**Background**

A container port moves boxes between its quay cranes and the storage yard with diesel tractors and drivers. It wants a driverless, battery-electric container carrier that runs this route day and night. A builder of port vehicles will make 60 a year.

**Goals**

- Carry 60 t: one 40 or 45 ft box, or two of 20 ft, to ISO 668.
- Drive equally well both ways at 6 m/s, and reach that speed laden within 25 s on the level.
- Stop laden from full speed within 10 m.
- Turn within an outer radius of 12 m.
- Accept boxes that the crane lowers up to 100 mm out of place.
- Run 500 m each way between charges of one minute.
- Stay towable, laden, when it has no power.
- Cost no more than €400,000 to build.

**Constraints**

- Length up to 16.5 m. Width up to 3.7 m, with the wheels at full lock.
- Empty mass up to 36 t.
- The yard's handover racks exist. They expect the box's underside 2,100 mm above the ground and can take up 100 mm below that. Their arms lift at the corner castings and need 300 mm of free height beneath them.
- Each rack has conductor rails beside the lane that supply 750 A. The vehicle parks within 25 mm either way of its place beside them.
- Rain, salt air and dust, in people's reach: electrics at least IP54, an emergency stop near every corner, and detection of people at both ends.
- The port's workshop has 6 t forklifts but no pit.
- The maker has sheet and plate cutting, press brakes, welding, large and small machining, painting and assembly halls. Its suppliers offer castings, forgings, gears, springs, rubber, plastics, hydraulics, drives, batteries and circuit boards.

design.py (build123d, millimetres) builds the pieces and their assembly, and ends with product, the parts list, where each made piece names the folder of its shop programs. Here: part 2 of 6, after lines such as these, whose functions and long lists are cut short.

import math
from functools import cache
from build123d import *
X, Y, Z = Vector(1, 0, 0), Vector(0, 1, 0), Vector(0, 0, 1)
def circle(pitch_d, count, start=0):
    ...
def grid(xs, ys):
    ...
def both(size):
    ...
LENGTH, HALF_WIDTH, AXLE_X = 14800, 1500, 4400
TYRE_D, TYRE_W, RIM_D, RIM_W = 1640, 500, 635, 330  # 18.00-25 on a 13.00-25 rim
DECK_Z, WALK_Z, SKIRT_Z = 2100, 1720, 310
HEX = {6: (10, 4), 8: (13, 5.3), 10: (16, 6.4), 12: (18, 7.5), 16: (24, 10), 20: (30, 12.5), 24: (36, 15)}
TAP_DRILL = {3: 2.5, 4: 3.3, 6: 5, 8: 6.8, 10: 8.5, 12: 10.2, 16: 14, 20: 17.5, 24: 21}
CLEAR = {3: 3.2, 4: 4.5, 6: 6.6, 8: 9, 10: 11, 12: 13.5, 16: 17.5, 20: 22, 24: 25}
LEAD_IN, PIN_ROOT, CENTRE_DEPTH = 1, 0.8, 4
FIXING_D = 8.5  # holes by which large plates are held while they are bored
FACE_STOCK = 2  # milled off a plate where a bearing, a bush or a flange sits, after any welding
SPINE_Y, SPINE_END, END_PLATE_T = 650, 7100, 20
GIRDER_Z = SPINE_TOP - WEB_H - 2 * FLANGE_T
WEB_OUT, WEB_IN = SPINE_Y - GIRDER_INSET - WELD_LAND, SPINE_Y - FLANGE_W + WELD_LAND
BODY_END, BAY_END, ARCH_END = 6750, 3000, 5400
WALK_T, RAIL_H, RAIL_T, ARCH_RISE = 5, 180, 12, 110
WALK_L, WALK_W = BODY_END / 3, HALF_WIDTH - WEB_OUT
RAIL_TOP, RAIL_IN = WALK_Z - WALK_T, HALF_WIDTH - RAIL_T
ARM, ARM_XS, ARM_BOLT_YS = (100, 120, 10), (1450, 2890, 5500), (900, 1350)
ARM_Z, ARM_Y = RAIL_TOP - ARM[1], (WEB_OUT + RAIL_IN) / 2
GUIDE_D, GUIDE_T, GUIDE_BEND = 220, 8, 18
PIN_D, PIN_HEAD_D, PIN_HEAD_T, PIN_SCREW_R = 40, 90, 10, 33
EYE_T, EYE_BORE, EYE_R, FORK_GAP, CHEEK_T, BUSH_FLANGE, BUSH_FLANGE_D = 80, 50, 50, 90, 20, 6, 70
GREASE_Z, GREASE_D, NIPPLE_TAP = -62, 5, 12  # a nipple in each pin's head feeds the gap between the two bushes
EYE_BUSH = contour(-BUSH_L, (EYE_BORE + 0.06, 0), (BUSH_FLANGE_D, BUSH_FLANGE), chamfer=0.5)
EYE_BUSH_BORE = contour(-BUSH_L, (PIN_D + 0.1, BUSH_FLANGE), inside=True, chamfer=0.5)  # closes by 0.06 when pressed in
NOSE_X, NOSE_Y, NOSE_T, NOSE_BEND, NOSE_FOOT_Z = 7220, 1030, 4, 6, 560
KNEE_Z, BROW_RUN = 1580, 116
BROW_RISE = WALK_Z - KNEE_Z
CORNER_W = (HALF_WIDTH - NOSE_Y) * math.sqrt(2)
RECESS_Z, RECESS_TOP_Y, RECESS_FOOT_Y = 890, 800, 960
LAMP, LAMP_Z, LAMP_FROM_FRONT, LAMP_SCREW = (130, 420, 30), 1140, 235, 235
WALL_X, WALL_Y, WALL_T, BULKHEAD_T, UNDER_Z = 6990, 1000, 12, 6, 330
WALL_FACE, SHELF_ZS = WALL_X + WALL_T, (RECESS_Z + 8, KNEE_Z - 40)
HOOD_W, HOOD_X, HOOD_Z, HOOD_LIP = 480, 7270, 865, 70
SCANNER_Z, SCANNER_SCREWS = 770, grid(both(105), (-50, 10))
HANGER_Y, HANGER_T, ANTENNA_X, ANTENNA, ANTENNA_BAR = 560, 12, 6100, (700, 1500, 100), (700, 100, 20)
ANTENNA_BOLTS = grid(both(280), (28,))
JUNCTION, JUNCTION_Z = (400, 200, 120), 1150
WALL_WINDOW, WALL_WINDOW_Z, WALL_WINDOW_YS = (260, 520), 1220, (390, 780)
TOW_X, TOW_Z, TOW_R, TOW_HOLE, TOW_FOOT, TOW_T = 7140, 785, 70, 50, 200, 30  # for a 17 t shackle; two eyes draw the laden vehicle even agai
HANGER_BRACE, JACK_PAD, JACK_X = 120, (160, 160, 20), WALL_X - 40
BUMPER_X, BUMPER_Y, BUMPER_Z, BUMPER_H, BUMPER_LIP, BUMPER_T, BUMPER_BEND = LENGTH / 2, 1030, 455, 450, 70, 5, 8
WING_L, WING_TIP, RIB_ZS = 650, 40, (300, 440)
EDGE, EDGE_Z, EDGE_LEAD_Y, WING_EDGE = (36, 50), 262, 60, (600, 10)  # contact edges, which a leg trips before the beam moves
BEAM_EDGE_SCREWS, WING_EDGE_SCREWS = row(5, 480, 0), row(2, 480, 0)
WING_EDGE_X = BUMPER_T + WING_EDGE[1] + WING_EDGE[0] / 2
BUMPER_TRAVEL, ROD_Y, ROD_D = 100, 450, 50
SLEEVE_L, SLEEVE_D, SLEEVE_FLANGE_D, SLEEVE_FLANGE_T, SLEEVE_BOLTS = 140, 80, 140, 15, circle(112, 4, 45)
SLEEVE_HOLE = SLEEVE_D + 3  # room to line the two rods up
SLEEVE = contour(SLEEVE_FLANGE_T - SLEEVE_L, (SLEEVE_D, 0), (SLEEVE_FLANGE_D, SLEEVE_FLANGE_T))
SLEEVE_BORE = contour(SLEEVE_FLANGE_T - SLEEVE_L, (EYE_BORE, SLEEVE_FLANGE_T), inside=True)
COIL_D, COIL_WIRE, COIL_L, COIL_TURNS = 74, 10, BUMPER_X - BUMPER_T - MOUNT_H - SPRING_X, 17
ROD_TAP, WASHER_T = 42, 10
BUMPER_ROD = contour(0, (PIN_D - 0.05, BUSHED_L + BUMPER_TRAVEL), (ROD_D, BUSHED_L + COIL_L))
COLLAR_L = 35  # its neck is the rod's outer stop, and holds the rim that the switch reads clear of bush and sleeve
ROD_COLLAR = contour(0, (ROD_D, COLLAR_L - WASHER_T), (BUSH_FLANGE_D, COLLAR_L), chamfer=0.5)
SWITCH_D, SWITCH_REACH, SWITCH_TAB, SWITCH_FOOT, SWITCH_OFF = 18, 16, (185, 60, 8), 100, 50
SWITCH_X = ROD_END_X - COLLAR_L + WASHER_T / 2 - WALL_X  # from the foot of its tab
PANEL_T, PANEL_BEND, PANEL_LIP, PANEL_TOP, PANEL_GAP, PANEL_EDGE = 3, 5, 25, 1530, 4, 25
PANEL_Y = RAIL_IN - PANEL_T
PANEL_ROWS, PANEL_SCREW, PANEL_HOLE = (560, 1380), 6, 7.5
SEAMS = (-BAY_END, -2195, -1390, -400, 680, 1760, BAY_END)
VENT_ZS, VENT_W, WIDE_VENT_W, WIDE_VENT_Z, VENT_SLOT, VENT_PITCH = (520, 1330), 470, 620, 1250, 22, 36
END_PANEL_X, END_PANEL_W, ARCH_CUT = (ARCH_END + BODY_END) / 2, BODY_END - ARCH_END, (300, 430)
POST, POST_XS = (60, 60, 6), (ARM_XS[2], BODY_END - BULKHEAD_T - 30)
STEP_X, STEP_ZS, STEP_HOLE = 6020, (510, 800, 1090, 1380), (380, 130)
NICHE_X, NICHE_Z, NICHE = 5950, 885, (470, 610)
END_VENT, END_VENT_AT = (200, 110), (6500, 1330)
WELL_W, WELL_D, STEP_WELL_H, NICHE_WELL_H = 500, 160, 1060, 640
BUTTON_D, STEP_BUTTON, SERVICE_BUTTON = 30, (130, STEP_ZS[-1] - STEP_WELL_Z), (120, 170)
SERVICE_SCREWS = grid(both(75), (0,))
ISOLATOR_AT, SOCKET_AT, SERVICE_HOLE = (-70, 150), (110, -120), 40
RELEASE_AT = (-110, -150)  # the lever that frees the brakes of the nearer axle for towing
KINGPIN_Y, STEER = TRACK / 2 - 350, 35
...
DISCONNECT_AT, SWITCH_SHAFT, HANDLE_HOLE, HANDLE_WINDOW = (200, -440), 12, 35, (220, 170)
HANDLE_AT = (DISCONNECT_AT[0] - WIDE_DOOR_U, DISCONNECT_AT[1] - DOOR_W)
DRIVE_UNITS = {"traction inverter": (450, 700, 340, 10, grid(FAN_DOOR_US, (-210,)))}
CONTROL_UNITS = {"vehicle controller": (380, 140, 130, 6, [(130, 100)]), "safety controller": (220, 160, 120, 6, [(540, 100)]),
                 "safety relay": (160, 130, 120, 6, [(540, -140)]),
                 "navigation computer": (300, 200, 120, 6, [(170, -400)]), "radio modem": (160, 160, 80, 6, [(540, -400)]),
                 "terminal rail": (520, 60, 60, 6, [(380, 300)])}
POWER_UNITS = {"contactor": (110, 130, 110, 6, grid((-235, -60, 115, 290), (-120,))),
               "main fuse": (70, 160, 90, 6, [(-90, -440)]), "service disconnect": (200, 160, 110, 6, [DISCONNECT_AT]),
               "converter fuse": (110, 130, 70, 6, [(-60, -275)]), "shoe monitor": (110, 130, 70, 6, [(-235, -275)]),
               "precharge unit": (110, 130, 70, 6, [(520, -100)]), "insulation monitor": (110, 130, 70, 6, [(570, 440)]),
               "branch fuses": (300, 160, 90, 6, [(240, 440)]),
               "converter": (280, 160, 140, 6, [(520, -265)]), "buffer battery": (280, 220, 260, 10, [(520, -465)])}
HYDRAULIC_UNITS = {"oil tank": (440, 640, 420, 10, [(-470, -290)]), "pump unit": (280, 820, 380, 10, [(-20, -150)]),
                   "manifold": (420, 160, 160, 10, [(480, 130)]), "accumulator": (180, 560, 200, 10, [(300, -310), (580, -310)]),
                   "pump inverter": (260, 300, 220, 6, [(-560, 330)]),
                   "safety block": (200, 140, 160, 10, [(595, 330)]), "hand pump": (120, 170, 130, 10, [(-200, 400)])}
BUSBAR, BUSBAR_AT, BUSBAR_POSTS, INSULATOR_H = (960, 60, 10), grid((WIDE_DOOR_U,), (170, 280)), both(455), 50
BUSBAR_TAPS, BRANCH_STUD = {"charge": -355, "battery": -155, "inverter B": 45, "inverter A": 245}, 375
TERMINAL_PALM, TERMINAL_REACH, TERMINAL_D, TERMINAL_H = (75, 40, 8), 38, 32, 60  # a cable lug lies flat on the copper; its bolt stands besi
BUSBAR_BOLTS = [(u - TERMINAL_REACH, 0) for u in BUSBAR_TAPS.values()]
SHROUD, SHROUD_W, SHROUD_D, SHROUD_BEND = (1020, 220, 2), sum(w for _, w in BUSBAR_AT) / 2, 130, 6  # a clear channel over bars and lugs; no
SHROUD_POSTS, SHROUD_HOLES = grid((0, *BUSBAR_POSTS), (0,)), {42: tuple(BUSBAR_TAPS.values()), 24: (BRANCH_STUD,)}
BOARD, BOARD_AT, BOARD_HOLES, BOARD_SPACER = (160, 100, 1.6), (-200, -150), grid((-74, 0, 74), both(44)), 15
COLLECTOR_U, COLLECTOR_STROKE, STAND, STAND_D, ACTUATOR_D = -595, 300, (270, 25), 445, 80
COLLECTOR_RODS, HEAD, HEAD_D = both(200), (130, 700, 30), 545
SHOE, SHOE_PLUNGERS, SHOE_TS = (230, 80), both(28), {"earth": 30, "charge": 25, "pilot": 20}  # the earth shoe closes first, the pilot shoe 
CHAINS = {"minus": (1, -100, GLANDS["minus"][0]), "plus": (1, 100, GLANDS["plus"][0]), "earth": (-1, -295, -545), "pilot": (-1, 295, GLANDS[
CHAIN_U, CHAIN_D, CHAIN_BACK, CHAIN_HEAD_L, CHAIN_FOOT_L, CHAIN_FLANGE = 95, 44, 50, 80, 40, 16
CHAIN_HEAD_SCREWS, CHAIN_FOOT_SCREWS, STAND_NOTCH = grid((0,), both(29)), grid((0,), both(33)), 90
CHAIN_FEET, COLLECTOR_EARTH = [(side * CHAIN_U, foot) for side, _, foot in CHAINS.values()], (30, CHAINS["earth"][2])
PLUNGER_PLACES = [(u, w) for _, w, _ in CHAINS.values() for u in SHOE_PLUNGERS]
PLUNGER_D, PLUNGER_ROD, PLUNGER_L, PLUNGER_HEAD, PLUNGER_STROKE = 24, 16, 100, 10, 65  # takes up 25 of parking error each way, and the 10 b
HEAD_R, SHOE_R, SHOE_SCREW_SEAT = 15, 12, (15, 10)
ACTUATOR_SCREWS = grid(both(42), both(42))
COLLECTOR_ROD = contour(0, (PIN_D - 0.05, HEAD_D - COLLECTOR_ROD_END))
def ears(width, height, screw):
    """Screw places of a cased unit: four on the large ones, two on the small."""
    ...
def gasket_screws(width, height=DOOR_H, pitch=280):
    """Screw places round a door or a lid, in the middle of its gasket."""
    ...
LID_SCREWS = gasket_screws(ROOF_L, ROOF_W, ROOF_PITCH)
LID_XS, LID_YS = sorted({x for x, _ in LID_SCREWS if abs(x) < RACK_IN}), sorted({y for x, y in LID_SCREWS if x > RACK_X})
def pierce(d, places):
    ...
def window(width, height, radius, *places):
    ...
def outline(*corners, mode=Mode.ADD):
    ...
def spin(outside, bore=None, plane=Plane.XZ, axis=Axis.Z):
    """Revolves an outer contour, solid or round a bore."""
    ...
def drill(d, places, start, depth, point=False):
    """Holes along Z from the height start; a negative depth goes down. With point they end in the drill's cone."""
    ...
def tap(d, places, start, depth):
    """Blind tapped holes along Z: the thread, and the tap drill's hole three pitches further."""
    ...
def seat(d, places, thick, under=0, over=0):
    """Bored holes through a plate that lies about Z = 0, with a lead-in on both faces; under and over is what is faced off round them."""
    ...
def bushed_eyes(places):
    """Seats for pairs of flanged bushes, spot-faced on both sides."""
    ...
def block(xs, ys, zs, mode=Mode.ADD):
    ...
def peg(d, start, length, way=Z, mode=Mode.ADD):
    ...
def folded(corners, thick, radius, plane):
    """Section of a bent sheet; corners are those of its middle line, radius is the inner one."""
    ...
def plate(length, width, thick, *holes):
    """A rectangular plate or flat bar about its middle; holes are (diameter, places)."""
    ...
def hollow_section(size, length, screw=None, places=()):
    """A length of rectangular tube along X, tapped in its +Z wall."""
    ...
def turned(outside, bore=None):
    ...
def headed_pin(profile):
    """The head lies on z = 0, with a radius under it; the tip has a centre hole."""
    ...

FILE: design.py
def make_eye_bush():
    return turned(EYE_BUSH, EYE_BUSH_BORE)


# ==== End housings and bumpers

def nose_sheet(width, foot_z, mitres):
    """An upright sheet whose top leans in as the brow. X across, Y up from the knee, Z outward; mitres are the angles of its two edges in plan."""
    slope = Vector(0, BROW_RISE, -BROW_RUN)
    lean, t = math.atan2(BROW_RUN, BROW_RISE), NOSE_T / 2
    knee = (-t * math.tan(lean / 2), -t)
    with BuildPart() as p:
        extrude(folded([(foot_z - KNEE_Z, -t), knee, (BROW_RISE - t * math.sin(lean), -BROW_RUN - t * math.cos(lean))], NOSE_T, NOSE_BEND, Plane.YZ), width / 2, both=True)
        for side, mitre in zip(both(1), mitres):
            edge = [(side * (width / 2 - 0.3 - (s * math.sin(lean) + NOSE_T * math.cos(lean)) * math.tan(math.radians(mitre))), s) for s in (5, slope.length + 1)]
            block((edge[0][0], side * width), (foot_z - KNEE_Z, BROW_RISE), (0, -BROW_RUN * 2), Mode.SUBTRACT)
            with BuildSketch(Plane((0, 0, 0), X, X.cross(slope))):
                outline(*edge, (side * width, edge[1][1]), (side * width, edge[0][1]))
            extrude(amount=2 * NOSE_T, both=True, mode=Mode.SUBTRACT)
    return p.part


def make_nose_front():
    low, high = NOSE_FOOT_Z - KNEE_Z, RECESS_Z - KNEE_Z
    with BuildPart() as p:
        add(nose_sheet(2 * NOSE_Y, NOSE_FOOT_Z, (22.5, 22.5)))
        with BuildSketch() as s:
            outline((-RECESS_FOOT_Y, low), (RECESS_FOOT_Y, low), (RECESS_TOP_Y, high), (-RECESS_TOP_Y, high))
            fillet(s.vertices().group_by(Axis.Y)[-1], 60)
        extrude(amount=-NOSE_T, mode=Mode.SUBTRACT)
    return p.part


def make_left_nose_corner():
    x, y = LAMP_FROM_FRONT - CORNER_W / 2, LAMP_Z - KNEE_Z
    with BuildPart() as p:
        add(nose_sheet(CORNER_W, SKIRT_Z, (22.5, 45)))
        drill(40, [(x, y)], 0, -NOSE_T)
        drill(4, [(x, y + side) for side in both(LAMP_SCREW)], 0, -NOSE_T)
    return p.part


def make_right_nose_corner():
    with BuildPart() as p:
        add(mirror(make_left_nose_corner(), Plane.YZ, mode=Mode.PRIVATE))
    return p.part


def make_nose_top():
    reach, inset = SPINE_END - BODY_END, (NOSE_X - SPINE_END) * math.sqrt(2)
    with BuildPart() as p:
        with BuildSketch():
            outline((0, 0), (reach - END_PLATE_T, 0), (reach - END_PLATE_T, SPINE_Y - WEB_OUT), (reach, SPINE_Y - WEB_OUT), (reach, WALK_W - inset - reach), (0, WALK_W - inset))
        extrude(amount=WALK_T / 2, both=True)
    return p.part


def make_nose_floor():
    reach, side = WALL_X - BODY_END, HALF_WIDTH - SPINE_Y - NOSE_T * math.sqrt(2)
    with BuildPart() as p:
        with BuildSketch():
            outline((0, 0), (reach, 0), (reach, side - reach), (0, side))
        extrude(amount=BULKHEAD_T / 2, both=True)
    return p.part


def make_nose_bulkhead():
    with BuildPart() as p:
        with BuildSketch():
            Rectangle(PANEL_Y - SPINE_Y, RAIL_TOP - UNDER_Z)
            window(500, 400, 80, (0, -330), (0, 250))
        extrude(amount=BULKHEAD_T / 2, both=True)
    return p.part


def make_bumper_wall():
    middle = (GIRDER_Z + UNDER_Z) / 2
    with BuildPart() as p:
        with BuildSketch():
            Rectangle(2 * WALL_Y, GIRDER_Z - UNDER_Z)
            for y in both(ROD_Y):
                pierce(SLEEVE_HOLE, [(y, BUMPER_Z - middle)])
                pierce(12, [(y + u, BUMPER_Z - middle + w) for u, w in SLEEVE_BOLTS])
            pierce(30, [(0, SCANNER_Z - middle)])
            pierce(6, [(u, SCANNER_Z - middle + w) for u, w in SCANNER_SCREWS])
            pierce(6, [(u, JUNCTION_Z - middle + w) for u, w in ears(*JUNCTION[:2], 6)])
            window(*WALL_WINDOW, 80, *[(side * y, WALL_WINDOW_Z - middle) for y in WALL_WINDOW_YS for side in both(1)])
        extrude(amount=WALL_T / 2, both=True)
    return p.part


def make_nose_shelf():
    """Ties front and corner to the bumper wall; the lower one roofs the scanner's recess."""
    wall, front, side = WALL_FACE - BODY_END, NOSE_X - NOSE_T - BODY_END, HALF_WIDTH - NOSE_T * math.sqrt(2)
    with BuildPart() as p:
        with BuildSketch():
            outline((wall, 0), (front, 0), (front, side - front), (0, side), (0, WALL_Y), (wall, WALL_Y))
        extrude(amount=NOSE_T / 2, both=True)
    return p.part


def make_scanner_hood():
    t, reach = NOSE_T / 2, HOOD_X - WALL_FACE
    with BuildPart() as p:
        extrude(folded([(0, -t), (reach - t, -t), (reach - t, -HOOD_LIP)], NOSE_T, NOSE_BEND, Plane.XZ), HOOD_W / 2, both=True)
    return p.part


def make_end_hanger():
    """A brace across its window leads the tow eye's pull up into the girder."""
    length, height = WALL_X - ANTENNA_X + ANTENNA[0] / 2, GIRDER_Z - UNDER_Z
    eye, head = Vector(length, TOW_Z - UNDER_Z), Vector(200, height)
    with BuildSketch() as windows:
        outline((280, 160), (length - 160, 160), (length - 160, height - 120), (280, height - 120))
        with Locations((eye + head) / 2):
            Rectangle(2 * length, HANGER_BRACE, rotation=-(eye - head).get_angle(X), mode=Mode.SUBTRACT)
        fillet(windows.vertices(), 50)
    with BuildPart() as p:
        with BuildSketch():
            outline((0, 0), (length, 0), (length, height), (150, height), (0, 200))
            add(windows.sketch, mode=Mode.SUBTRACT)
        extrude(amount=HANGER_T / 2, both=True)
    return p.part


def make_tow_eye():
    """About its hole; its foot stands on the bumper wall."""
    foot = WALL_FACE - TOW_X
    with BuildPart() as p:
        with BuildSketch():
            Circle(TOW_R)
            outline((foot, -TOW_FOOT / 2), (0, -TOW_R), (0, TOW_R), (foot, TOW_FOOT / 2))
            pierce(TOW_HOLE, [(0, 0)])
        extrude(amount=TOW_T / 2, both=True)
    return p.part


def make_jack_pad():
    return plate(*JACK_PAD)


def make_antenna_bar():
    return plate(*ANTENNA_BAR, (16, ANTENNA_BOLTS))


def make_switch_tab():
    """Its foot lies at x = 0, on the back of the bumper wall or on the side of an outrigger."""
    length, height, thick = SWITCH_TAB
    with BuildPart() as p:
        extrude(folded([(-length, 0), (-thick / 2, 0), (-thick / 2, -SWITCH_FOOT)], thick, GUIDE_BEND, Plane.XY), height / 2, both=True)
        peg(SWITCH_D, (SWITCH_X, -thick, 0), 2 * thick, Y, Mode.SUBTRACT)
    return p.part


def make_bumper_beam():
    t, half = BUMPER_T / 2, (BUMPER_H - BUMPER_T) / 2
    with BuildPart() as p:
        extrude(folded([(-half, -BUMPER_LIP), (-half, -t), (half, -t), (half, -BUMPER_LIP)], BUMPER_T, BUMPER_BEND, Plane.YZ), BUMPER_Y, both=True)
        drill(CLEAR[16], grid(both(ROD_Y), (0,)), 0, -BUMPER_T)
        drill(CLEAR[6], [(x, EDGE_Z - BUMPER_Z) for x, _ in BEAM_EDGE_SCREWS], 0, -BUMPER_T)
        drill(10, [(-EDGE_LEAD_Y, EDGE_Z - BUMPER_Z)], 0, -BUMPER_T)
    return p.part


def make_bumper_wing():
    half = BUMPER_H / 2
    with BuildPart() as p:
        with BuildSketch() as s:
            outline((0, -half), (WING_L, -half), (WING_L, WING_TIP - half), (0, half))
            fillet(s.vertices().group_by(Axis.X)[-1], 12)
            pierce(CLEAR[6], [(WING_EDGE_X - BUMPER_T + x, EDGE_Z - BUMPER_Z) for x, _ in WING_EDGE_SCREWS])
        extrude(amount=BUMPER_T / 2, both=True)
    return p.part


def make_bumper_rib():
    """Ties a wing to the back of the beam."""
    run, inset = 250, BUMPER_T * math.sqrt(2)
    with BuildPart() as p:
        with BuildSketch():
            outline((-BUMPER_T, -300), (-BUMPER_T, BUMPER_T - inset), (-run, run - inset), (-run, run - 60), (-BUMPER_LIP, 10), (-BUMPER_LIP, -300))
        extrude(amount=BUMPER_T / 2, both=True)
    return p.part


def make_guide_sleeve():
    with BuildPart() as p:
        spin(SLEEVE, SLEEVE_BORE)
        drill(CLEAR[12], SLEEVE_BOLTS, SLEEVE_FLANGE_T, -SLEEVE_FLANGE_T)
    return p.part


def guide_rod(profile):
    with BuildPart() as p:
        spin(profile)
        tap(16, [(0, 0)], 0, ROD_TAP + 4)
        tap(16, [(0, 0)], profile[-1][1], -ROD_TAP - 4)
    return p.part


def make_bumper_rod():
    return guide_rod(BUMPER_ROD)


def make_rod_washer():
    with BuildPart() as p:
        with BuildSketch():
            Circle(BUSH_FLANGE_D / 2)
            pierce(CLEAR[16], [(0, 0)])
        extrude(amount=WASHER_T)
    return p.part


def make_rod_collar():
    with BuildPart() as p:
        spin(ROD_COLLAR)
        drill(CLEAR[16], [(0, 0)], 0, COLLAR_L)
    return p.part


def make_bumper_spring():
    with BuildPart() as p:
        with BuildSketch():
            Circle(COIL_D / 2)
            pierce(COIL_D - 2 * COIL_WIRE, [(0, 0)])
        extrude(amount=COIL_L)
    return p.part


# ==== Side panels: X along the vehicle, Y the height above the ground, Z outward from the inner face

def panel_sheet(half):
    t = PANEL_T / 2
    extrude(folded([(PANEL_TOP, t), (SKIRT_Z + t, t), (SKIRT_Z + t, PANEL_T - PANEL_LIP)], PANEL_T, PANEL_BEND, Plane.YZ), half, both=True)


def bay_panel(number, vent_w=0, vent_zs=()):
    width = SEAMS[number + 1] - SEAMS[number]
    with BuildPart() as p:
        panel_sheet((width - PANEL_GAP) / 2)
        with BuildSketch():
            with Locations(*grid(both(width / 2 - PANEL_EDGE), PANEL_ROWS)):
                Circle(PANEL_HOLE / 2)
            for z in vent_zs:
                with Locations((0, z)), GridLocations(vent_w / 2 + 6, VENT_PITCH, 2, 3):
                    SlotOverall(vent_w / 2 - 6, VENT_SLOT)
        extrude(amount=PANEL_T, mode=Mode.SUBTRACT)
    return p.part


def make_vented_cover():
    return bay_panel(0, VENT_W, VENT_ZS)


def make_cooler_panel():
    return bay_panel(2, VENT_W, VENT_ZS)


def make_battery_panel():
    return bay_panel(3)


def make_collector_panel():
    with BuildPart() as p:
        add(bay_panel(4))
        with BuildSketch():
            with Locations((CABINET_X + COLLECTOR_U - (SEAMS[4] + SEAMS[5]) / 2, CABINET_MID)):
                RectangleRounded(SHOE[0] + 24, HEAD[1] + 24, 12)
        extrude(amount=PANEL_T, mode=Mode.SUBTRACT)
    return p.part


def make_wide_cover():
    return bay_panel(5, WIDE_VENT_W, (WIDE_VENT_Z,))


def make_switch_cover():
    """The wide cover of the power cabinet, with the window of the disconnect's handle"""
    with BuildPart() as p:
        add(make_wide_cover())
        with BuildSketch():
            with Locations((CABINET_X + DISCONNECT_AT[0] - (SEAMS[5] + SEAMS[6]) / 2, CABINET_MID + DISCONNECT_AT[1])):
                RectangleRounded(*HANDLE_WINDOW, 30)
        extrude(amount=PANEL_T, mode=Mode.SUBTRACT)
    return p.part


def end_panel(way, size, places):
    """Way is the direction of X in which the vehicle's end lies; the other edge follows the wheel arch."""
    half = END_PANEL_W / 2 - 1
    with BuildPart() as p:
        panel_sheet(half)
        with BuildSketch():
            outline((-way * half, PANEL_TOP), (-way * (half + ARCH_CUT[0]), PANEL_TOP), (-way * half, PANEL_TOP - ARCH_CUT[1]))
        extrude(amount=PANEL_T)
        with BuildSketch():
            with Locations(*[(way * (x - END_PANEL_X), z) for x, z in places]):
                RectangleRounded(*size, 30)
            with Locations((way * (END_VENT_AT[0] - END_PANEL_X), END_VENT_AT[1])):
                RectangleRounded(*END_VENT, 30)
        extrude(amount=PANEL_T, mode=Mode.SUBTRACT)
        drill(PANEL_HOLE, grid([way * (x - END_PANEL_X) for x in POST_XS], PANEL_ROWS), 0, PANEL_T)
    return p.part


def make_step_panel():
    return end_panel(1, STEP_HOLE, grid((STEP_X,), STEP_ZS))


def make_service_panel():
    return end_panel(-1, NICHE, [(NICHE_X, NICHE_Z)])


def well(height, button):
    side, back = (WELL_W - PANEL_T) / 2, PANEL_T / 2 - WELL_D
    with BuildPart() as p:
        extrude(folded([(-side, 0), (-side, back), (side, back), (side, 0)], PANEL_T, PANEL_BEND, Plane.XZ), height / 2, both=True)
        drill(BUTTON_D + 0.5, [button], -WELL_D, PANEL_T)
    return p.part


def make_step_well():
    return well(STEP_WELL_H, STEP_BUTTON)


def make_service_well():
    with BuildPart() as p:
        add(well(NICHE_WELL_H, SERVICE_BUTTON))
        drill(SERVICE_HOLE, [ISOLATOR_AT, SOCKET_AT, RELEASE_AT], -WELL_D, PANEL_T)
        drill(CLEAR[6], [(x + u, y + w) for x, y in (ISOLATOR_AT, SOCKET_AT, RELEASE_AT) for u, w in SERVICE_SCREWS], -WELL_D, PANEL_T)
    return p.part


def make_well_shelf():
    with BuildPart() as p:
        with BuildSketch() as s:
            Rectangle(WELL_W - 2 * PANEL_T - 1, WELL_D - PANEL_T, align=(Align.CENTER, Align.MIN))
            chamfer(s.vertices().group_by(Axis.Y)[-1], 10)
        extrude(amount=PANEL_T / 2, both=True)
    return p.part


def make_panel_post():
    return hollow_section(POST, ARM_Z - UNDER_Z, PANEL_SCREW, [(z - (ARM_Z + UNDER_Z) / 2, 0) for z in PANEL_ROWS])


# ==== Axles

def make_beam_front():
    return plate(BEAM_L, BEAM_H, BEAM_T, (DIFF_OPENING + 10, [(0, 0)]))


def make_differential_seat():
    """Welded on the beam's front, inside and out; it is faced for the differential's O-ring and bored for its spigot."""
    with BuildPart() as p:
        with BuildSketch():
            RectangleRounded(*DIFF_SEAT[:2], 40)
            for d, places in ((DIFF_OPENING, [(0, 0)]), (16, DIFF_BOLTS), (FIXING_D, DIFF_FIXINGS)):
                pierce(d, places)
        extrude(amount=DIFF_SEAT[2] / 2, both=True)
        drill(DIFF_SEAT_D, [(0, 0)], DIFF_SEAT[2] / 2, -DIFF_SKIM)
        chamfer(p.edges().filter_by(GeomType.CIRCLE).filter_by(lambda edge: abs(2 * edge.radius - DIFF_OPENING) < 0.1).sort_by(Axis.Z)[-1], LEAD_IN)
    return p.part


def make_beam_back():
    with BuildPart() as p:
        with BuildSketch():
            Rectangle(BEAM_L, BEAM_H)
            outline((-ANCHOR_W, -BEAM_H / 2), (-ANCHOR_W / 2 - 10, BELLY_Z), (ANCHOR_W / 2 + 10, BELLY_Z), (ANCHOR_W, -BEAM_H / 2))
            pierce(16, [LEVEL_PLUG])
        extrude(amount=BEAM_T / 2, both=True)
        tap(10, [(y + u, VALVE_Z + w) for y, bolts in ((0, VALVE_BOLTS), (BRAKE_VALVE_Y, BRAKE_VALVE_BOLTS)) for u, w in bolts], BEAM_T / 2, -16)
    return p.part


def make_anchor_gusset():
    """Ties the plate that carries the cylinders' anchor to the floor of the beam."""
    depth = -BELLY_Z - BEAM_H / 2 - 10
    with BuildPart() as p:
        with BuildSketch():
            outline((0, 0), (0, -depth), (-30, -depth), (-220, -15), (-220, 0))
        extrude(amount=CHEEK_T / 2, both=True)
    return p.part


def make_beam_lid():
    """Top and bottom plate; the tapped hole takes the breather above and the drain plug below."""
    return plate(BEAM_IN, 2 * EAR_ROOT, BEAM_LID_T, (16, [(0, 0)]))


def make_beam_end():
    with BuildPart() as p:
        Box(BEAM_IN, BEAM_H - 2 * EAR_T, BEAM_END_T)
        seat(SHAFT_SEAL_D, [(0, 0)], BEAM_END_T)
    return p.part


def make_kingpin_ear():
    """Its tip is faced on +Z, the side that looks toward the knuckle's arm."""
    root, neck, half = EAR_ROOT - KINGPIN_Y, BEAM_L / 2 - KINGPIN_Y, BEAM_IN / 2
    side = NIPPLE_WAY * EAR_R
    with BuildPart() as p:
        with BuildSketch():
            with BuildLine():
                Polyline((-side.X, side.Y), (-half, neck), (-half, root), (half, root), (half, neck), (side.X, side.Y))
                ThreePointArc((side.X, side.Y), (0, EAR_R), (-side.X, side.Y))
            make_face()
        extrude(amount=EAR_T / 2, both=True)
        block(both(half), (EAR_STEP, EAR_R + 1), (EAR_T / 2 - FACE_STOCK, EAR_T / 2), Mode.SUBTRACT)
        seat(EAR_BORE, [(0, 0)], EAR_T, over=FACE_STOCK)
        drill(FIXING_D, EAR_FIXINGS, EAR_T / 2, -EAR_T)
        peg(TAP_DRILL[8], side, EAR_R, -NIPPLE_WAY, Mode.SUBTRACT)
        peg(8, side, NIPPLE_TAP, -NIPPLE_WAY, Mode.SUBTRACT)
    return p.part


def make_anchor_cheek():
    with BuildPart() as p:
        with BuildSketch() as s:
            with Locations((BEAM_FACE - ANCHOR[0], 0)):
                Rectangle(ANCHOR[0] - BEAM_FACE + 60, ANCHOR_W, align=(Align.MIN, Align.CENTER))
            fillet(s.vertices().group_by(Axis.X)[-1], 45)
            pierce(10, grid((0,), both(ANCHOR[1] + PIN_SCREW_R)))
        extrude(amount=CHEEK_T / 2, both=True)
        seat(PIN_D, grid((0,), both(ANCHOR[1])), CHEEK_T)
    return p.part


def make_leaf_seat():
    with BuildPart() as p:
        add(plate(*LEAF_SEAT, (24, LEAF_BOLTS)))
        drill(CENTRE_BOLT_D, [(0, 0)], LEAF_SEAT[2] / 2, -CENTRE_BOLT_H - 4, point=True)
    return p.part


def make_leaf_clamp():
    return plate(*LEAF_SEAT[:2], LEAF_CLAMP_T, (CLEAR[24], LEAF_BOLTS), (CENTRE_NUT_HOLE, [(0, 0)]))


def make_bump_stool():
    """Stands on the upper kingpin ear, whose fixing holes vent it; its outer wall takes the angle sensor's bracket."""
    return hollow_section(STOOL, STOOL_L, 10, grid((BRACKET_SCREW_Z - STOOL_Z,), BRACKET_SCREW_XS))


def make_stool_cap():
    return plate(*BUMP_PLATE, (12, BUMP_BOLTS))


def knuckle_arm(eyes):
    """About the kingpin, Y outward; each of eyes is the end of a lever. The faced seat on +Z runs out inboard, so that it drains."""
    half = KNUCKLE_W / 2
    with BuildPart() as p:
        with BuildSketch():
            Circle(EAR_R)
            outline((-half, KNUCKLE_HEEL), (half, KNUCKLE_HEEL), (half, KNUCKLE_FACE - 25), (half - 35, KNUCKLE_FACE), (35 - half, KNUCKLE_FACE), (-half, KNUCKLE_FACE - 25))
            for x, y in eyes:
                SlotCenterPoint((x / 2, y / 2), (x, y), 2 * EYE_R)
                outline((0, 0), (x * 0.8, y * 0.8 + EYE_R - 5), (math.copysign(half, x), KNUCKLE_BACK), (0, KNUCKLE_BACK))
        extrude(amount=EYE_T / 2, both=True)
        with BuildSketch(Plane.XY.offset(EYE_T / 2)):
            SlotCenterPoint((0, -EAR_R), (0, 0), THRUST_SEAT_W)
        extrude(amount=-FACE_STOCK, mode=Mode.SUBTRACT)
        seat(KINGPIN_D, [(0, 0)], EYE_T, over=FACE_STOCK)
        if eyes:
            bushed_eyes(eyes)
    return p.part


def make_knuckle_top():
    return knuckle_arm([])

def make_knuckle_lever():
    return knuckle_arm([(CYLINDER_LEVER, 0), TIE_EYE])


def make_right_knuckle_lever():
    with BuildPart() as p:
        add(mirror(make_knuckle_lever(), Plane.YZ, mode=Mode.PRIVATE))
    return p.part


def make_knuckle_gusset():
    """Braces the corner between an arm, along X, and the plate; its heel is cut back for their weld."""
    arm, plate_leg, thick = KNUCKLE_GUSSET
    with BuildPart() as p:
        with BuildSketch():
            outline((12, 0), (arm, 0), (arm, 12), (12, plate_leg), (0, plate_leg), (0, 12))
        extrude(amount=thick / 2, both=True)
    return p.part


def make_kingpin_boss():
    """Lengthens the kingpin's seat, and takes the bolts of its head."""
    with BuildPart() as p:
        Cylinder(BOSS_D / 2, BOSS_T)
        seat(KINGPIN_D, [(0, 0)], BOSS_T)
        tap(12, KINGPIN_BOLTS, BOSS_T / 2, -20)
    return p.part


def make_knuckle_plate():
    half, thick = KNUCKLE_W / 2, KNUCKLE_FACE - KNUCKLE_BACK
    with BuildPart() as p:
        with BuildSketch():
            Rectangle(KNUCKLE_W, 2 * KNUCKLE_IN)
            outline((half, -170), (295, -85), (295, 85), (half, 170))
            pierce(20, SPINDLE_BOLTS)
            pierce(CLEAR[24], CALIPER_BOLTS)
            pierce(CLEAR[20], [CALIPER_PORT])
            pierce(FIXING_D, KNUCKLE_FIXINGS)
        extrude(amount=thick / 2, both=True)
        block(both(KNUCKLE_W), both(KNUCKLE_SEAT_H / 2), (thick / 2 - FACE_STOCK, thick / 2), Mode.SUBTRACT)
        seat(KNUCKLE_BORE, [(0, 0)], thick, over=FACE_STOCK)
    return p.part


def make_kingpin():
    with BuildPart() as p:
        add(headed_pin(KINGPIN))
        drill(CLEAR[12], KINGPIN_BOLTS, KINGPIN_HEAD_T, -KINGPIN_HEAD_T)
        drill(SENSOR_SOCKET[0], [(0, 0)], KINGPIN_HEAD_T, -SENSOR_SOCKET[1], point=True)
    return p.part


def make_kingpin_bush():
    return turned(KINGPIN_BUSH, KINGPIN_BUSH_BORE)


def make_dust_ring():
    return turned(DUST_RING, DUST_RING_BORE)


def make_sensor_bracket():
    """About the kingpin; its upright lies on the stool of the bump stop."""
    t = SENSOR_BRACKET_T / 2
    with BuildPart() as p:
        extrude(folded([(STOOL_FACE + t, BRACKET_SCREW_Z + 25), (STOOL_FACE + t, SENSOR_Z - t), (50, SENSOR_Z - t)], SENSOR_BRACKET_T, BUMPER_BEND, Plane.YZ), SENSOR_BRACKET_W / 2, both=True)
        for x in BRACKET_SCREW_XS:
            peg(CLEAR[10], (x, STOOL_FACE, BRACKET_SCREW_Z), SENSOR_BRACKET_T, Y, Mode.SUBTRACT)
        drill(30, [(0, 0)], SENSOR_Z, -SENSOR_BRACKET_T)
        drill(6, SENSOR_SCREWS, SENSOR_Z, -SENSOR_BRACKET_T)
    return p.part


def nose_spline(play=0):
    """Section of the involute spline, 20 degrees; play widens it all round."""
    pitch_r = NOSE_MODULE * NOSE_TEETH / 2
    base_r, root_r, tip_r = pitch_r * math.cos(math.radians(20)), pitch_r - 1.25 * NOSE_MODULE + 5 * play, pitch_r + NOSE_MODULE + 5 * play

    def involute(r):
        angle = math.acos(min(1, base_r / r))
        return math.tan(angle) - angle

    def flank(tooth, side, r):
        turn = 2 * math.pi * tooth / NOSE_TEETH + side * (math.pi / 2 / NOSE_TEETH + play / pitch_r + involute(pitch_r) - involute(r))
        return r * math.cos(turn), r * math.sin(turn)

    with BuildSketch(mode=Mode.PRIVATE) as s:
        with BuildLine():
            for k in range(NOSE_TEETH):
                for side in both(1):
                    ThreePointArc(*[flank(k, side, r) for r in (root_r, pitch_r - NOSE_MODULE / 2, tip_r)])
                RadiusArc(flank(k, -1, tip_r), flank(k, 1, tip_r), -tip_r)
                RadiusArc(flank(k, 1, root_r), flank(k + 1, -1, root_r), -root_r)
        make_face()
    return s.sketch


def make_spindle():
    with BuildPart() as p:
        spin(SPINDLE, SPINDLE_BORE)
        drill(CLEAR[20], SPINDLE_BOLTS, SPINDLE_FLANGE_V, KNUCKLE_SEAT - SPINDLE_FLANGE_V)
        add(ring(NOSE_RELIEF_D, NUT_THREAD + 2, THREAD_END, NOSE_V), mode=Mode.SUBTRACT)
        with BuildSketch(Plane.XY.offset(NOSE_V)):
            Circle(NUT_THREAD / 2)
            add(nose_spline(), mode=Mode.SUBTRACT)
        extrude(amount=SPINDLE_END - NOSE_V, mode=Mode.SUBTRACT)
    return p.part


def make_wheel_hub():
    with BuildPart() as p:
        spin(HUB, HUB_BORE)
        drill(WHEEL_STUD_SEAT, WHEEL_STUDS, WHEEL_V, HUB_FLANGE_V - WHEEL_V)
        tap(16, DISC_BOLTS, DISC_V + DISC_T, 26)
        tap(16, REDUCER_SCREWS, HUB_END, -26)
    return p.part


def make_tie_tube():
    return hollow_section(TIE_TUBE, TIE_TUBE_L)


def make_tie_cap():
    """Closes a tube of the tie rod; a stub end of the turnbuckle is welded into it from both sides."""
    with BuildPart() as p:
        Box(*TIE_CAP)
        seat(TIE_THREAD, [(0, 0)], TIE_CAP[2])
    return p.part


def make_tie_cheek():
    with BuildPart() as p:
        with BuildSketch():
            Circle(EYE_R)
            outline((0, -EYE_R), (60, -EYE_R), (TIE_CHEEK_L, -18), (TIE_CHEEK_L, 18), (60, EYE_R), (0, EYE_R))
            pierce(10, [(PIN_SCREW_R, 0)])
        extrude(amount=CHEEK_T / 2, both=True)
        seat(PIN_D, [(0, 0)], CHEEK_T)
    return p.part


def make_motor_coupling():
    with BuildPart() as p:
        spin(COUPLING, COUPLING_BORE)
        block((0, KEY_SEAT), both(MOTOR_KEY[0] / 2), (0, SPIGOT_END), Mode.SUBTRACT)
        drill(12, CARDAN_BOLTS, COUPLING_L, -20)
        peg(10, (0, 0, SET_SCREW_Z), CARDAN_D, X, Mode.SUBTRACT)
    return p.part


# ==== Battery rack

def make_fork_tube():
    return hollow_section(FORK_TUBE, 2 * PANEL_Y - 10)


def make_rack_beam():
    return hollow_section(RACK_BEAM, 2 * RACK_IN, 10, grid([*COOLER_XS, *MODULE_XS], (RACK_BEAM_YS[0] - MODULE_Y + MODULE_FEET,)))


def make_rack_floor():
    return plate(2 * RACK_IN, RACK_FLOOR_W, RACK_SHEET_T)


def make_rack_side():
    return plate(2 * RACK_IN, RACK_SIDE_TOP - MODULE_Z, RACK_SHEET_T)


def rack_wall(*holes, opening=None):
    """Its outer edge is cut back between beam and tie, so that the air from the panel's slots passes outside the tub to the condenser."""
    with BuildPart() as p:
        with BuildSketch():
            with Locations((0, RACK_FLOOR_Z - 20)):
                Rectangle(PANEL_Y - 1, RACK_TOP - RACK_FLOOR_Z + 20, align=Align.MIN)
            with Locations((RACK_SIDE_Y + 5, MODULE_Z)):
                Rectangle(RACK_POST[1], RACK_SIDE_TOP - MODULE_Z, align=Align.MIN, mode=Mode.SUBTRACT)
            for d, places in holes:
                pierce(d, places)
            if opening:
                window(*opening, 10, RACK_ENTRY)
        extrude(amount=RACK_WALL_T / 2, both=True)
    return p.part


def make_rack_wall():
    return rack_wall()


def make_rack_entry_wall():
    screws = [(x + u, y + w) for (x, y), pattern in ((RACK_ENTRY, CONNECTOR_SCREWS), (RELIEF_AT, SERVICE_SCREWS)) for u, w in pattern]
    return rack_wall((6, screws), (RELIEF_D, [RELIEF_AT]), opening=(CONNECTOR[0] + 2, CONNECTOR[1] + 2))


def make_rack_cooler_wall():
    return rack_wall((COOLER_DUCT_D, [(MODULE_Y - y, MODULE_Z + z) for y, z in COOLER_DUCTS]))


def make_rack_gusset():
    """Its foot stands on the floor, and its back lies on the wall behind a lug."""
    foot, head, thick = RACK_GUSSET
    top = LUG_Z + LUG_H - RACK_FLOOR_Z - RACK_SHEET_T
    with BuildPart() as p:
        with BuildSketch():
            outline((0, 0), (0, top), (-head, top), (-foot, RACK_BEAM[1]), (-foot, 0))
        extrude(amount=thick / 2, both=True)
    return p.part


def make_rack_tie():
    return hollow_section(RACK_TIE, 2 * RACK_IN, PANEL_SCREW, grid(LID_XS, (ROOF_Y + LID_YS[-1] - PANEL_Y + RACK_TIE[0] / 2,)))


def make_rack_ridge():
    return hollow_section(RACK_RIDGE, 2 * RACK_IN, PANEL_SCREW, grid(LID_XS, both(ROOF_Y + LID_YS[0])))


def make_rack_rim():
    """Lies along the top of an end wall, outside, and carries the lids' gaskets."""
    width, thick = RACK_RIM
    return plate(2 * PANEL_Y - 2, width, thick, (PANEL_SCREW, [(middle + y, (GASKET_W - width) / 2) for middle in both(ROOF_Y) for y in LID_YS]))


def make_rack_post():
    return hollow_section(RACK_POST, RACK_SIDE_TOP - MODULE_Z, PANEL_SCREW, grid([z - (RACK_SIDE_TOP + MODULE_Z) / 2 for z in PANEL_ROWS], both(PANEL_EDGE)))


def make_rack_lug():
    with BuildPart() as p:
        with BuildSketch():
            outline((0, 0), (LUG_L, 0), (LUG_L, 50), (65, 50), (30, LUG_H), (0, LUG_H))
        extrude(amount=LUG_T / 2, both=True)
        peg(CLEAR[20], (LUG_BOLT, 0, 0), 50, Y, Mode.SUBTRACT)
        tap(STUD_D, [LUG_EARTH], LUG_T / 2, -16)
    return p.part


def make_rack_roof():
    """Half of a lid; two are butt-welded over a rib"""
    return plate(ROOF_L / 2, ROOF_W, RACK_SHEET_T, (PANEL_HOLE, [(x - ROOF_L / 4, y) for x, y in LID_SCREWS if x > 0]))


def make_roof_rib():
    return plate(*ROOF_RIB)


# ==== Cabinets and collector

def make_cabinet_lid():
    """Roof and floor alike: the roof hangs by the bolt holes, and the floor drains through vents in them."""
    depth = PANEL_Y - CABINET_BACK_Y
    bolts = grid([x - CABINET_X for x in ARM_XS[:2]], [y - PANEL_Y + depth / 2 for y in ARM_BOLT_YS])
    return plate(CABINET_W, depth, CABINET_LID_T, (CABINET_BOLT_HOLE, bolts), (PANEL_SCREW, [(x - CABINET_X, depth / 2 - MULLION_FOOT) for x in MULLION_XS]))


def make_cabinet_side():
    t = CABINET_SIDE_T / 2
    with BuildPart() as p:
        extrude(folded([(t, -CABINET_D), (t, -t), (CABINET_FLANGE, -t)], CABINET_SIDE_T, BUMPER_BEND, Plane.XZ), CABINET_H / 2, both=True)
        drill(PANEL_SCREW, grid((PANEL_EDGE, CABINET_FLANGE - PANEL_EDGE), [z - CABINET_MID for z in PANEL_ROWS]), 0, -CABINET_SIDE_T)
    return p.part


def make_cabinet_mullion():
    t, half = CABINET_SIDE_T / 2, (CABINET_H - CABINET_SIDE_T) / 2
    with BuildPart() as p:
        extrude(folded([(-half, -MULLION_FOOT - 20), (-half, -t), (half, -t), (half, -MULLION_FOOT - 20)], CABINET_SIDE_T, BUMPER_BEND, Plane.YZ), CABINET_FLANGE / 2, both=True)
        drill(PANEL_SCREW, grid(both(PANEL_EDGE), [z - CABINET_MID for z in PANEL_ROWS]), 0, -CABINET_SIDE_T)
        peg(PANEL_HOLE, (0, -CABINET_H / 2, -MULLION_FOOT), CABINET_H, Y, Mode.SUBTRACT)
    return p.part


def door_frame(start, width, middles):
    """Spans the cabinet from start to its far side, with an opening behind each door."""
    end = CABINET_W / 2 - CABINET_SIDE_T
    with BuildPart() as p:
        with BuildSketch():
            with Locations(((start + end) / 2, 0)):
                Rectangle(end - start, CABINET_H)
            window(width - 2 * GASKET_W, DOOR_H - 2 * GASKET_W, 10, *grid(middles, (DOOR_W,)))
            pierce(PANEL_SCREW, [(x + u, DOOR_W + w) for x in middles for u, w in gasket_screws(width)])
        extrude(amount=FRAME_T)
    return p.part


def make_drive_frame():
    return door_frame(CABINET_SIDE_T - CABINET_W / 2, FAN_DOOR, FAN_DOOR_US)


def make_control_frame():
    return door_frame(CABINET_SIDE_T - CABINET_W / 2, WIDE_DOOR, (WIDE_DOOR_U,))


def make_power_frame():
    return door_frame(PARTITION_U - PARTITION_T / 2 - 8, WIDE_DOOR, (WIDE_DOOR_U,))


def make_cabinet_partition():
    """X outward from its middle, Y up."""
    return plate(FRAME_D, CABINET_H, PARTITION_T, (GLAND_D + 0.5, [(depth - FRAME_D / 2, w) for w, depth in GLANDS.values()]))


def door(width, filters=()):
    with BuildPart() as p:
        with BuildSketch():
            RectangleRounded(width, DOOR_H, 10)
            pierce(PANEL_HOLE, gasket_screws(width))
            for y in filters:
                window(FILTER_HOLE[0] + 2, FILTER_HOLE[1] + 2, 3, (0, y))
                pierce(PANEL_SCREW, [(u, y + w) for u, w in FILTER_SCREWS])
        extrude(amount=DOOR_T)
    return p.part


def make_cabinet_door():
    return door(WIDE_DOOR)


def make_power_door():
    with BuildPart() as p:
        add(door(WIDE_DOOR))
        drill(HANDLE_HOLE, [HANDLE_AT], 0, DOOR_T)
        drill(CLEAR[6], [(HANDLE_AT[0] + u, HANDLE_AT[1] + w) for u, w in SERVICE_SCREWS], 0, DOOR_T)
    return p.part


def make_fan_door():
    return door(FAN_DOOR, FILTER_WS)


def back_plate(units, entry, *holes):
    """The cables enter on the side of the plate that lies toward the battery."""
    with BuildPart() as p:
        with BuildSketch():
            Rectangle(CABINET_W, CABINET_H)
            window(*ENTRY, 30, (entry, ENTRY_W))
            pierce(STUD_D, [(math.copysign(CABINET_EARTH[0], entry), CABINET_EARTH[1])])
            for width, height, _, screw, places in units.values():
                pierce(screw, [(x + u, y + w) for x, y in places for u, w in ears(width, height, screw)])
            for d, places in holes:
                pierce(d, places)
        extrude(amount=-CABINET_BACK_T)
    return p.part


def make_drive_back():
    return back_plate(DRIVE_UNITS, ENTRY_US["drive"])


def make_hydraulic_back():
    return back_plate(HYDRAULIC_UNITS, ENTRY_US["hydraulic"])


def make_control_back():
    return back_plate(CONTROL_UNITS, ENTRY_US["control"], (3, [(BOARD_AT[0] + u, BOARD_AT[1] + w) for u, w in BOARD_HOLES]))


def make_power_back():
    return back_plate(POWER_UNITS, ENTRY_US["power"], (8, [(x + u, y) for x, y in BUSBAR_AT for u in BUSBAR_POSTS]),
                      (PANEL_SCREW, [(WIDE_DOOR_U + u, SHROUD_W + w) for u, w in SHROUD_POSTS]))


def make_busbar():
    return plate(*BUSBAR, (CLEAR[8], grid(BUSBAR_POSTS, (0,))), (CLEAR[12], BUSBAR_BOLTS), (STUD_D, [(BRANCH_STUD, 0)]))


def make_busbar_shroud():
    """Its inner face lies on z = 0; its flanges reach down to the back plate."""
    length, width, thick = SHROUD
    t, side = thick / 2, (width - thick) / 2
    with BuildPart() as p:
        extrude(folded([(-side, thick - SHROUD_D), (-side, t), (side, t), (side, thick - SHROUD_D)], thick, SHROUD_BEND, Plane.YZ), length / 2, both=True)
        drill(PANEL_HOLE, SHROUD_POSTS, 0, thick)
        for d, us in SHROUD_HOLES.items():
            drill(d, grid(us, [w - SHROUD_W for _, w in BUSBAR_AT]), 0, thick)
    return p.part


def make_interface_board():
    with BuildPart() as p:
        with BuildSketch():
            Rectangle(*BOARD[:2])
            pierce(CLEAR[3], BOARD_HOLES)
        extrude(amount=BOARD[2])
    return p.part


def make_collector_stand():
    """Each chain passes through an open notch, clear of the steel; the foot of each lines the hole for its lead."""
    with BuildPart() as p:
        with BuildSketch():
            Rectangle(STAND[0], CABINET_H)
            pierce(SLEEVE_HOLE, grid((0,), COLLECTOR_RODS))
            pierce(12, [(u, rod + w) for rod in COLLECTOR_RODS for u, w in SLEEVE_BOLTS])
            window(2 * STAND_NOTCH, STAND_NOTCH, 20, *[(side * (CHAIN_U + STAND_NOTCH / 2), w) for side, w, _ in CHAINS.values()])
            pierce(CHAIN_D + 3, CHAIN_FEET)
            pierce(6, [(x + u, y + w) for x, y in CHAIN_FEET for u, w in CHAIN_FOOT_SCREWS])
            pierce(STUD_D, [COLLECTOR_EARTH])
            pierce(ACTUATOR_D + 3, [(0, 0)])
            pierce(8, ACTUATOR_SCREWS)
        extrude(amount=STAND[1])
    return p.part


def make_collector_rod():
    return guide_rod(COLLECTOR_ROD)


def make_collector_head():
    with BuildPart() as p:
        with BuildSketch():
            RectangleRounded(*HEAD[:2], HEAD_R)
            pierce(CLEAR[16], grid((0,), (0, *COLLECTOR_RODS)))
            pierce(PLUNGER_D, PLUNGER_PLACES)
        extrude(amount=HEAD[2])
    return p.part


def shoe(thick):
    """Its lug and the head of its chain stand on its back, at +X."""
    with BuildPart() as p:
        with BuildSketch():
            RectangleRounded(*SHOE, SHOE_R)
            pierce(12, [(CHAIN_U - TERMINAL_REACH, 0)])
        extrude(amount=thick)
        with Locations(*[(u, 0, thick) for u in SHOE_PLUNGERS]):
            CounterBoreHole(CLEAR[8] / 2, SHOE_SCREW_SEAT[0] / 2, thick - SHOE_SCREW_SEAT[1])
        tap(6, [(CHAIN_U + u, w) for u, w in CHAIN_HEAD_SCREWS], 0, 12)
    return p.part


def make_charge_shoe():
    return shoe(SHOE_TS["charge"])


def make_earth_shoe():
    return shoe(SHOE_TS["earth"])


def make_pilot_shoe():
    return shoe(SHOE_TS["pilot"])


# ==== Bought: fasteners. Each carries its catalogue name as its label

def labelled(part, label):
    part.label = label
    return part


def hex_bolt(d, length):
    with BuildPart() as p:
        with BuildSketch():
            RegularPolygon(HEX[d][0] / 2, 6, major_radius=False)
        extrude(amount=HEX[d][1])
        peg(d, (0, 0, 0), length, -Z)
    return labelled(p.part, f"ISO4017 M{d}x{length}")


def cap_screw(d, length):
    head = {3: 5.5, 4: 7, 6: 10, 8: 13, 12: 18, 16: 24}[d]
    return labelled(turned([(d / 2, -length), (d / 2, 0), (head / 2, 0), (head / 2, d)]), f"ISO4762 M{d}x{length}")


def make_panel_screw():
    return labelled(turned([(3, -12), (3, 0), (5.25, 0), (5.25, 0.5), (4.75, 1.3), (2.1, 3.3)]), "ISO7380 M6x12")


def threaded_rod(standard, d, length):
    return labelled(turned([(d / 2, -length), (d / 2, 0)]), f"{standard} M{d}x{length}")


def hex_nut(d, across, height):
    with BuildPart() as p:
        with BuildSketch():
            RegularPolygon(across / 2, 6, major_radius=False)
            pierce(d, [(0, 0)])
        extrude(amount=height)
    return p.part


def ring(bore, d, start, end):
    return turned([(d / 2, start), (d / 2, end)], [(bore / 2, start), (bore / 2, end)])


def o_ring(bore, cord):
    with BuildPart() as p:
        Torus((bore + cord) / 2, cord / 2)
    return labelled(p.part, f"ORING {bore}x{cord}")


def ring_groove(size, face, way):
    """Corners (radius, z) of the groove that squeezes an O-ring by a quarter against a flat face."""
    inner, outer, floor = size[0] / 2, size[0] / 2 + 1.35 * size[1], face + way * 0.75 * size[1]
    return [(inner, face), (inner, floor), (outer, floor), (outer, face)]


def hex_body(d, length, across, height, top=None, bore=None):
    """A hexagon on z = 0 with a threaded end below it; top is a round part above, bore a tapped hole."""
    with BuildPart() as p:
        with BuildSketch():
            RegularPolygon(across / 2, 6, major_radius=False)
        extrude(amount=height)
        peg(d, (0, 0, 0), length, -Z)
        if top:
            peg(top[0], (0, 0, height), top[1])
        if bore:
            drill(bore[0], [(0, 0)], height, -bore[1])
    return p.part


# ==== Bought: wheels and wheel ends

def make_tyre():
    bead, crown, flange, half = RIM_D / 2, TYRE_D / 2, 365, TYRE_W / 2
    with BuildPart() as p:
        with BuildSketch(Plane.XZ) as section:
            for wall, mode in ((0, Mode.ADD), (55, Mode.SUBTRACT)):
                with BuildLine():
                    foot, shoulder, tread = (flange, RIM_W / 2 - wall), (crown - 70 - wall, half - 26 - wall), (crown - wall, half - 100 - wall)
                    side = [Line((bead, foot[1]), foot), ThreePointArc(foot, (590, half - wall), shoulder), RadiusArc(shoulder, tread, 78)]
                    mirror(side, Plane.XZ)
                    Line(tread, (tread[0], -tread[1]))
                    Line((bead, foot[1]), (bead, -foot[1]))
                make_face(mode=mode)
        revolve(section.sketch, Axis.Z)
        for side in both(1):
            with Locations((0, 0, side * 170)), PolarLocations(crown, 20, 4.5 * side):
                Box(64, 44, 240, mode=Mode.SUBTRACT)
    return p.part


def make_wheel_rim():
    seat, inner, half, disc, pilot = RIM_D / 2, RIM_D / 2 - 14, RIM_W / 2, WHEEL_V - TYRE_V, HUB_PILOT / 2 + 0.1
    face, neck = disc + WHEEL_DISC_T, disc + WHEEL_DISC_RIM_T
    with BuildPart() as p:
        spin([(365, -half - 16), (365, -half), (seat, -half), (seat, half), (365, half), (365, half + 12), (335, half + 16), (330, half + 28)],
             [(inner, -half - 16), (inner, disc - 10), (inner - 10, disc), (pilot, disc), (pilot, face), (HUB_FLANGE_D / 2 + 15, face), (inner - 10, neck), (inner, neck + 10), (inner, half + 28)])
        drill(CLEAR[24], WHEEL_STUDS, disc, WHEEL_DISC_T)
    return p.part


def make_wheel_stud():
    """Its head lies on z = 0; the knurled neck is drawn plain"""
    neck, r = WHEEL_V - HUB_FLANGE_V - 2, WHEEL_STUD_SEAT / 2 + 0.03
    return turned([(16, -8), (16, 0), (r, 0), (r, neck), (12, neck), (12, WHEEL_STUD_L)])


def make_wheel_nut():
    with BuildPart() as p:
        add(hex_nut(24, 36, WHEEL_NUT_H))
        add(ring(24, 50, 0, 7))
    return p.part


def make_thrust_race():
    """The upper race, with the shroud that reaches down round the rollers and ends in a sealing lip."""
    r = THRUST_D / 2
    return turned([(r + 3, 0.5), (r + 3, THRUST_T)], [(r + 0.1, 0.5), (r + 0.1, THRUST_T - 10), (KINGPIN_D / 2 + 0.1, THRUST_T - 10), (KINGPIN_D / 2 + 0.1, THRUST_T)])


def taper_bearing(size, cup):
    """The cone with its rollers, or the cup; the cone's back face is z = 0."""
    inner, outer, width = size[0] / 2, size[1] / 2, size[2]
    big, small = inner + 0.78 * (outer - inner), inner + 0.55 * (outer - inner)
    if cup:
        return turned([(outer, 10), (outer, width)], [(big + 0.05, 10), (small + 0.05, width)])
    return turned([(inner + 16, 0), (inner + 16, 6), (big, 10), (small, width)], [(inner, 0), (inner, width)])


def make_lock_nut():
    with BuildPart() as p:
        spin([(80, 0), (87.5, 5), (87.5, 22)], [(NUT_THREAD / 2, 0), (NUT_THREAD / 2, 22)])
        with PolarLocations(87.5, 4):
            Box(12, 14, 50, mode=Mode.SUBTRACT)
    return p.part


def spline(start, length, play=0, mode=Mode.ADD):
    count, inner, outer, width = SPLINE
    with BuildSketch(Plane.XY.offset(start)) as s:
        Circle(inner / 2 + play)
        with PolarLocations(0, count // 2, angular_range=180):
            Rectangle(outer + 2 * play - 1, width + 2 * play)
    extrude(s.sketch, length, mode=mode)


def make_reducer_housing():
    """The planet carrier: it turns with the hub. Gears are drawn as their pitch cylinders."""
    top, floor = HUB_END + REDUCER_L, GEARS_END + 0.2
    _, (seat, groove), (outer, _), _ = ring_groove(HUB_RING, HUB_END, 1)
    with BuildPart() as p:
        spin([(HUB_PILOT / 2, HUB_END), (HUB_PILOT / 2, top), (110, top), (95, REDUCER_END), (0, REDUCER_END)],
             [(outer, HUB_END), (outer, groove), (seat + 0.01, groove), (seat + 0.01, floor), (0, floor)])
        for x, y in circle(120, 3):
            peg(79, (x, y, GEARS_V), floor - GEARS_V + 2)
        drill(30.1, [(0, 0)], floor, 15)
        drill(16, [REDUCER_PLUG], floor, REDUCER_END - floor)
        drill(CLEAR[16], REDUCER_SCREWS, HUB_END, REDUCER_L)
    return p.part


def make_reducer_ring():
    """The ring gear on its splined hub, which stands against the shoulder of the spindle's thread."""
    with BuildPart() as p:
        spin([(80, THREAD_END + 0.1), (80, NOSE_V), (117, NOSE_V + 15), (117, GEARS_END)],
             [(64, THREAD_END + 0.1), (64, NOSE_V), (50, NOSE_V), (50, SPINDLE_END), (100, SPINDLE_END), (100, GEARS_END)])
        with BuildSketch(Plane.XY.offset(NOSE_V)):
            add(nose_spline(0.12))
        extrude(amount=SPINDLE_END - NOSE_V, mode=Mode.SUBTRACT)
    return p.part


def make_reducer_sun():
    with BuildPart() as p:
        spin([(36, 440), (36, GEARS_V - 0.2), (20, GEARS_V - 0.2), (20, GEARS_END), (15, GEARS_END), (15, GEARS_END + 13)])
        spline(440, 60, 0.05, Mode.SUBTRACT)
    return p.part


def make_outer_shaft():
    with BuildPart() as p:
        spin([(70, -18), (78, -10), (78, 70), (50, 105), (50, 144.8), (SHAFT_D / 2, 144.8), (SHAFT_D / 2, 440)])
        Sphere(55.1, mode=Mode.SUBTRACT)
        spline(440, 58)
    return p.part


def make_inner_shaft():
    with BuildPart() as p:
        Sphere(55)
        peg(SHAFT_D, (0, 0, 0), KINGPIN_Y - 130, -Z)
        spline(45 - KINGPIN_Y, 85)
    return p.part


def make_brake_disc():
    with BuildPart() as p:
        spin([(DISC_D / 2, 0), (DISC_D / 2, DISC_T)], [(DISC_PILOT / 2 + 0.05, 0), (DISC_PILOT / 2 + 0.05, DISC_T)])
        drill(CLEAR[16], DISC_BOLTS, 0, DISC_T)
    return p.part


def make_brake_caliper():
    gap = (DISC_V - 0.3, DISC_V + DISC_T + 0.3)
    with BuildPart() as p:
        with BuildSketch(Plane.XZ.rotated((0, 0, -28))) as s:
            outline((178, KNUCKLE_SEAT), (288, KNUCKLE_SEAT), (288, 320), (270, 340), (178, 340), (178, gap[1]), (250, gap[1]), (250, gap[0]), (178, gap[0]))
        revolve(s.sketch, Axis.Z, 56)
        for y in both(50):
            peg(76, (220, y, 340), 14)
        drill(24, CALIPER_BOLTS, KNUCKLE_SEAT, 40)
    return p.part

# ==== Bought: differential, about the axle's middle. Gears are drawn as their pitch cones

def make_differential_case():
    spigot, groove = DIFF_OPENING / 2 - 0.03, [(x, r) for r, x in ring_groove(DIFF_RING, -DIFF_FACE, -1)]
    with BuildPart() as p:
        spin([(-BEAM_IN / 2, spigot), (-DIFF_FACE, spigot), *groove, (-DIFF_FACE, 212), (-DIFF_FLANGE_X, 212), (-DIFF_FLANGE_X, 160), (-280, 130), (-330, 90),
              (-440, 80), (-440, 35.1), (-BEAM_IN / 2, 35.1)], [(-BEAM_IN / 2, 100)], Plane.XY, Axis.X)
        for side in both(1):
            with BuildSketch(Plane.XZ.offset(side * 110)):
                Circle(70)
                outline((0, -70), (0, 70), (-BEAM_IN / 2, 90), (-BEAM_IN / 2, -90))
                pierce(90.1, [(0, 0)])
            extrude(amount=19.8, both=True)
        for y, z in DIFF_BOLTS:
            peg(CLEAR[16], (-DIFF_FACE, y, z), DIFF_FLANGE_X - DIFF_FACE, -X, Mode.SUBTRACT)
    return p.part


def make_crown_wheel():
    """With the differential's cage, along Z."""
    with BuildPart() as p:
        spin([(45, -130), (45, -90), (60, -90), (75, -60), (75, 26), (85, 26), (140, 43), (140, 70), (75, 70), (60, 90), (45, 90), (45, 130)])
        for start in (-130, 42):
            spline(start, 88, 0.05, Mode.SUBTRACT)
    return p.part


def make_drive_pinion():
    """Along Z from its flange, which is drawn without its spigot"""
    with BuildPart() as p:
        spin([(CARDAN_D / 2, 0), (CARDAN_D / 2, 20), (48, 20), (48, 29.8), (35, 29.8), (35, PINION_FACE - 149.8), (42, PINION_FACE - 149.8), (42, PINION_FACE - 140), (25, PINION_FACE - 85)])
        drill(12, CARDAN_BOLTS, 0, 20)
    return p.part


def make_cardan_shaft():
    length = MOTOR_FACE - PINION_FACE
    with BuildPart() as p:
        peg(90, (0, 0, 130), length - 260)
        peg(104, (0, 0, 150), 140)
        for end, way in ((0, 1), (length, -1)):
            peg(CARDAN_D, (0, 0, end), 12, Z * way)
            for side in both(1):
                block((side * 28, side * 46), both(20), (end + way * 12, end + way * 92))
                block(both(20), (side * 28, side * 46), (end + way * 44, end + way * 124))
            block(both(20), both(46), (end + way * 112, end + way * 134))
            peg(30, (-48, 0, end + way * 68), 96, X)
            peg(30, (0, -48, end + way * 68), 96, Y)
            drill(CLEAR[12], CARDAN_BOLTS, end, way * 12)
            drill(SPIGOT_D, [(0, 0)], end, way * 3)
    return p.part
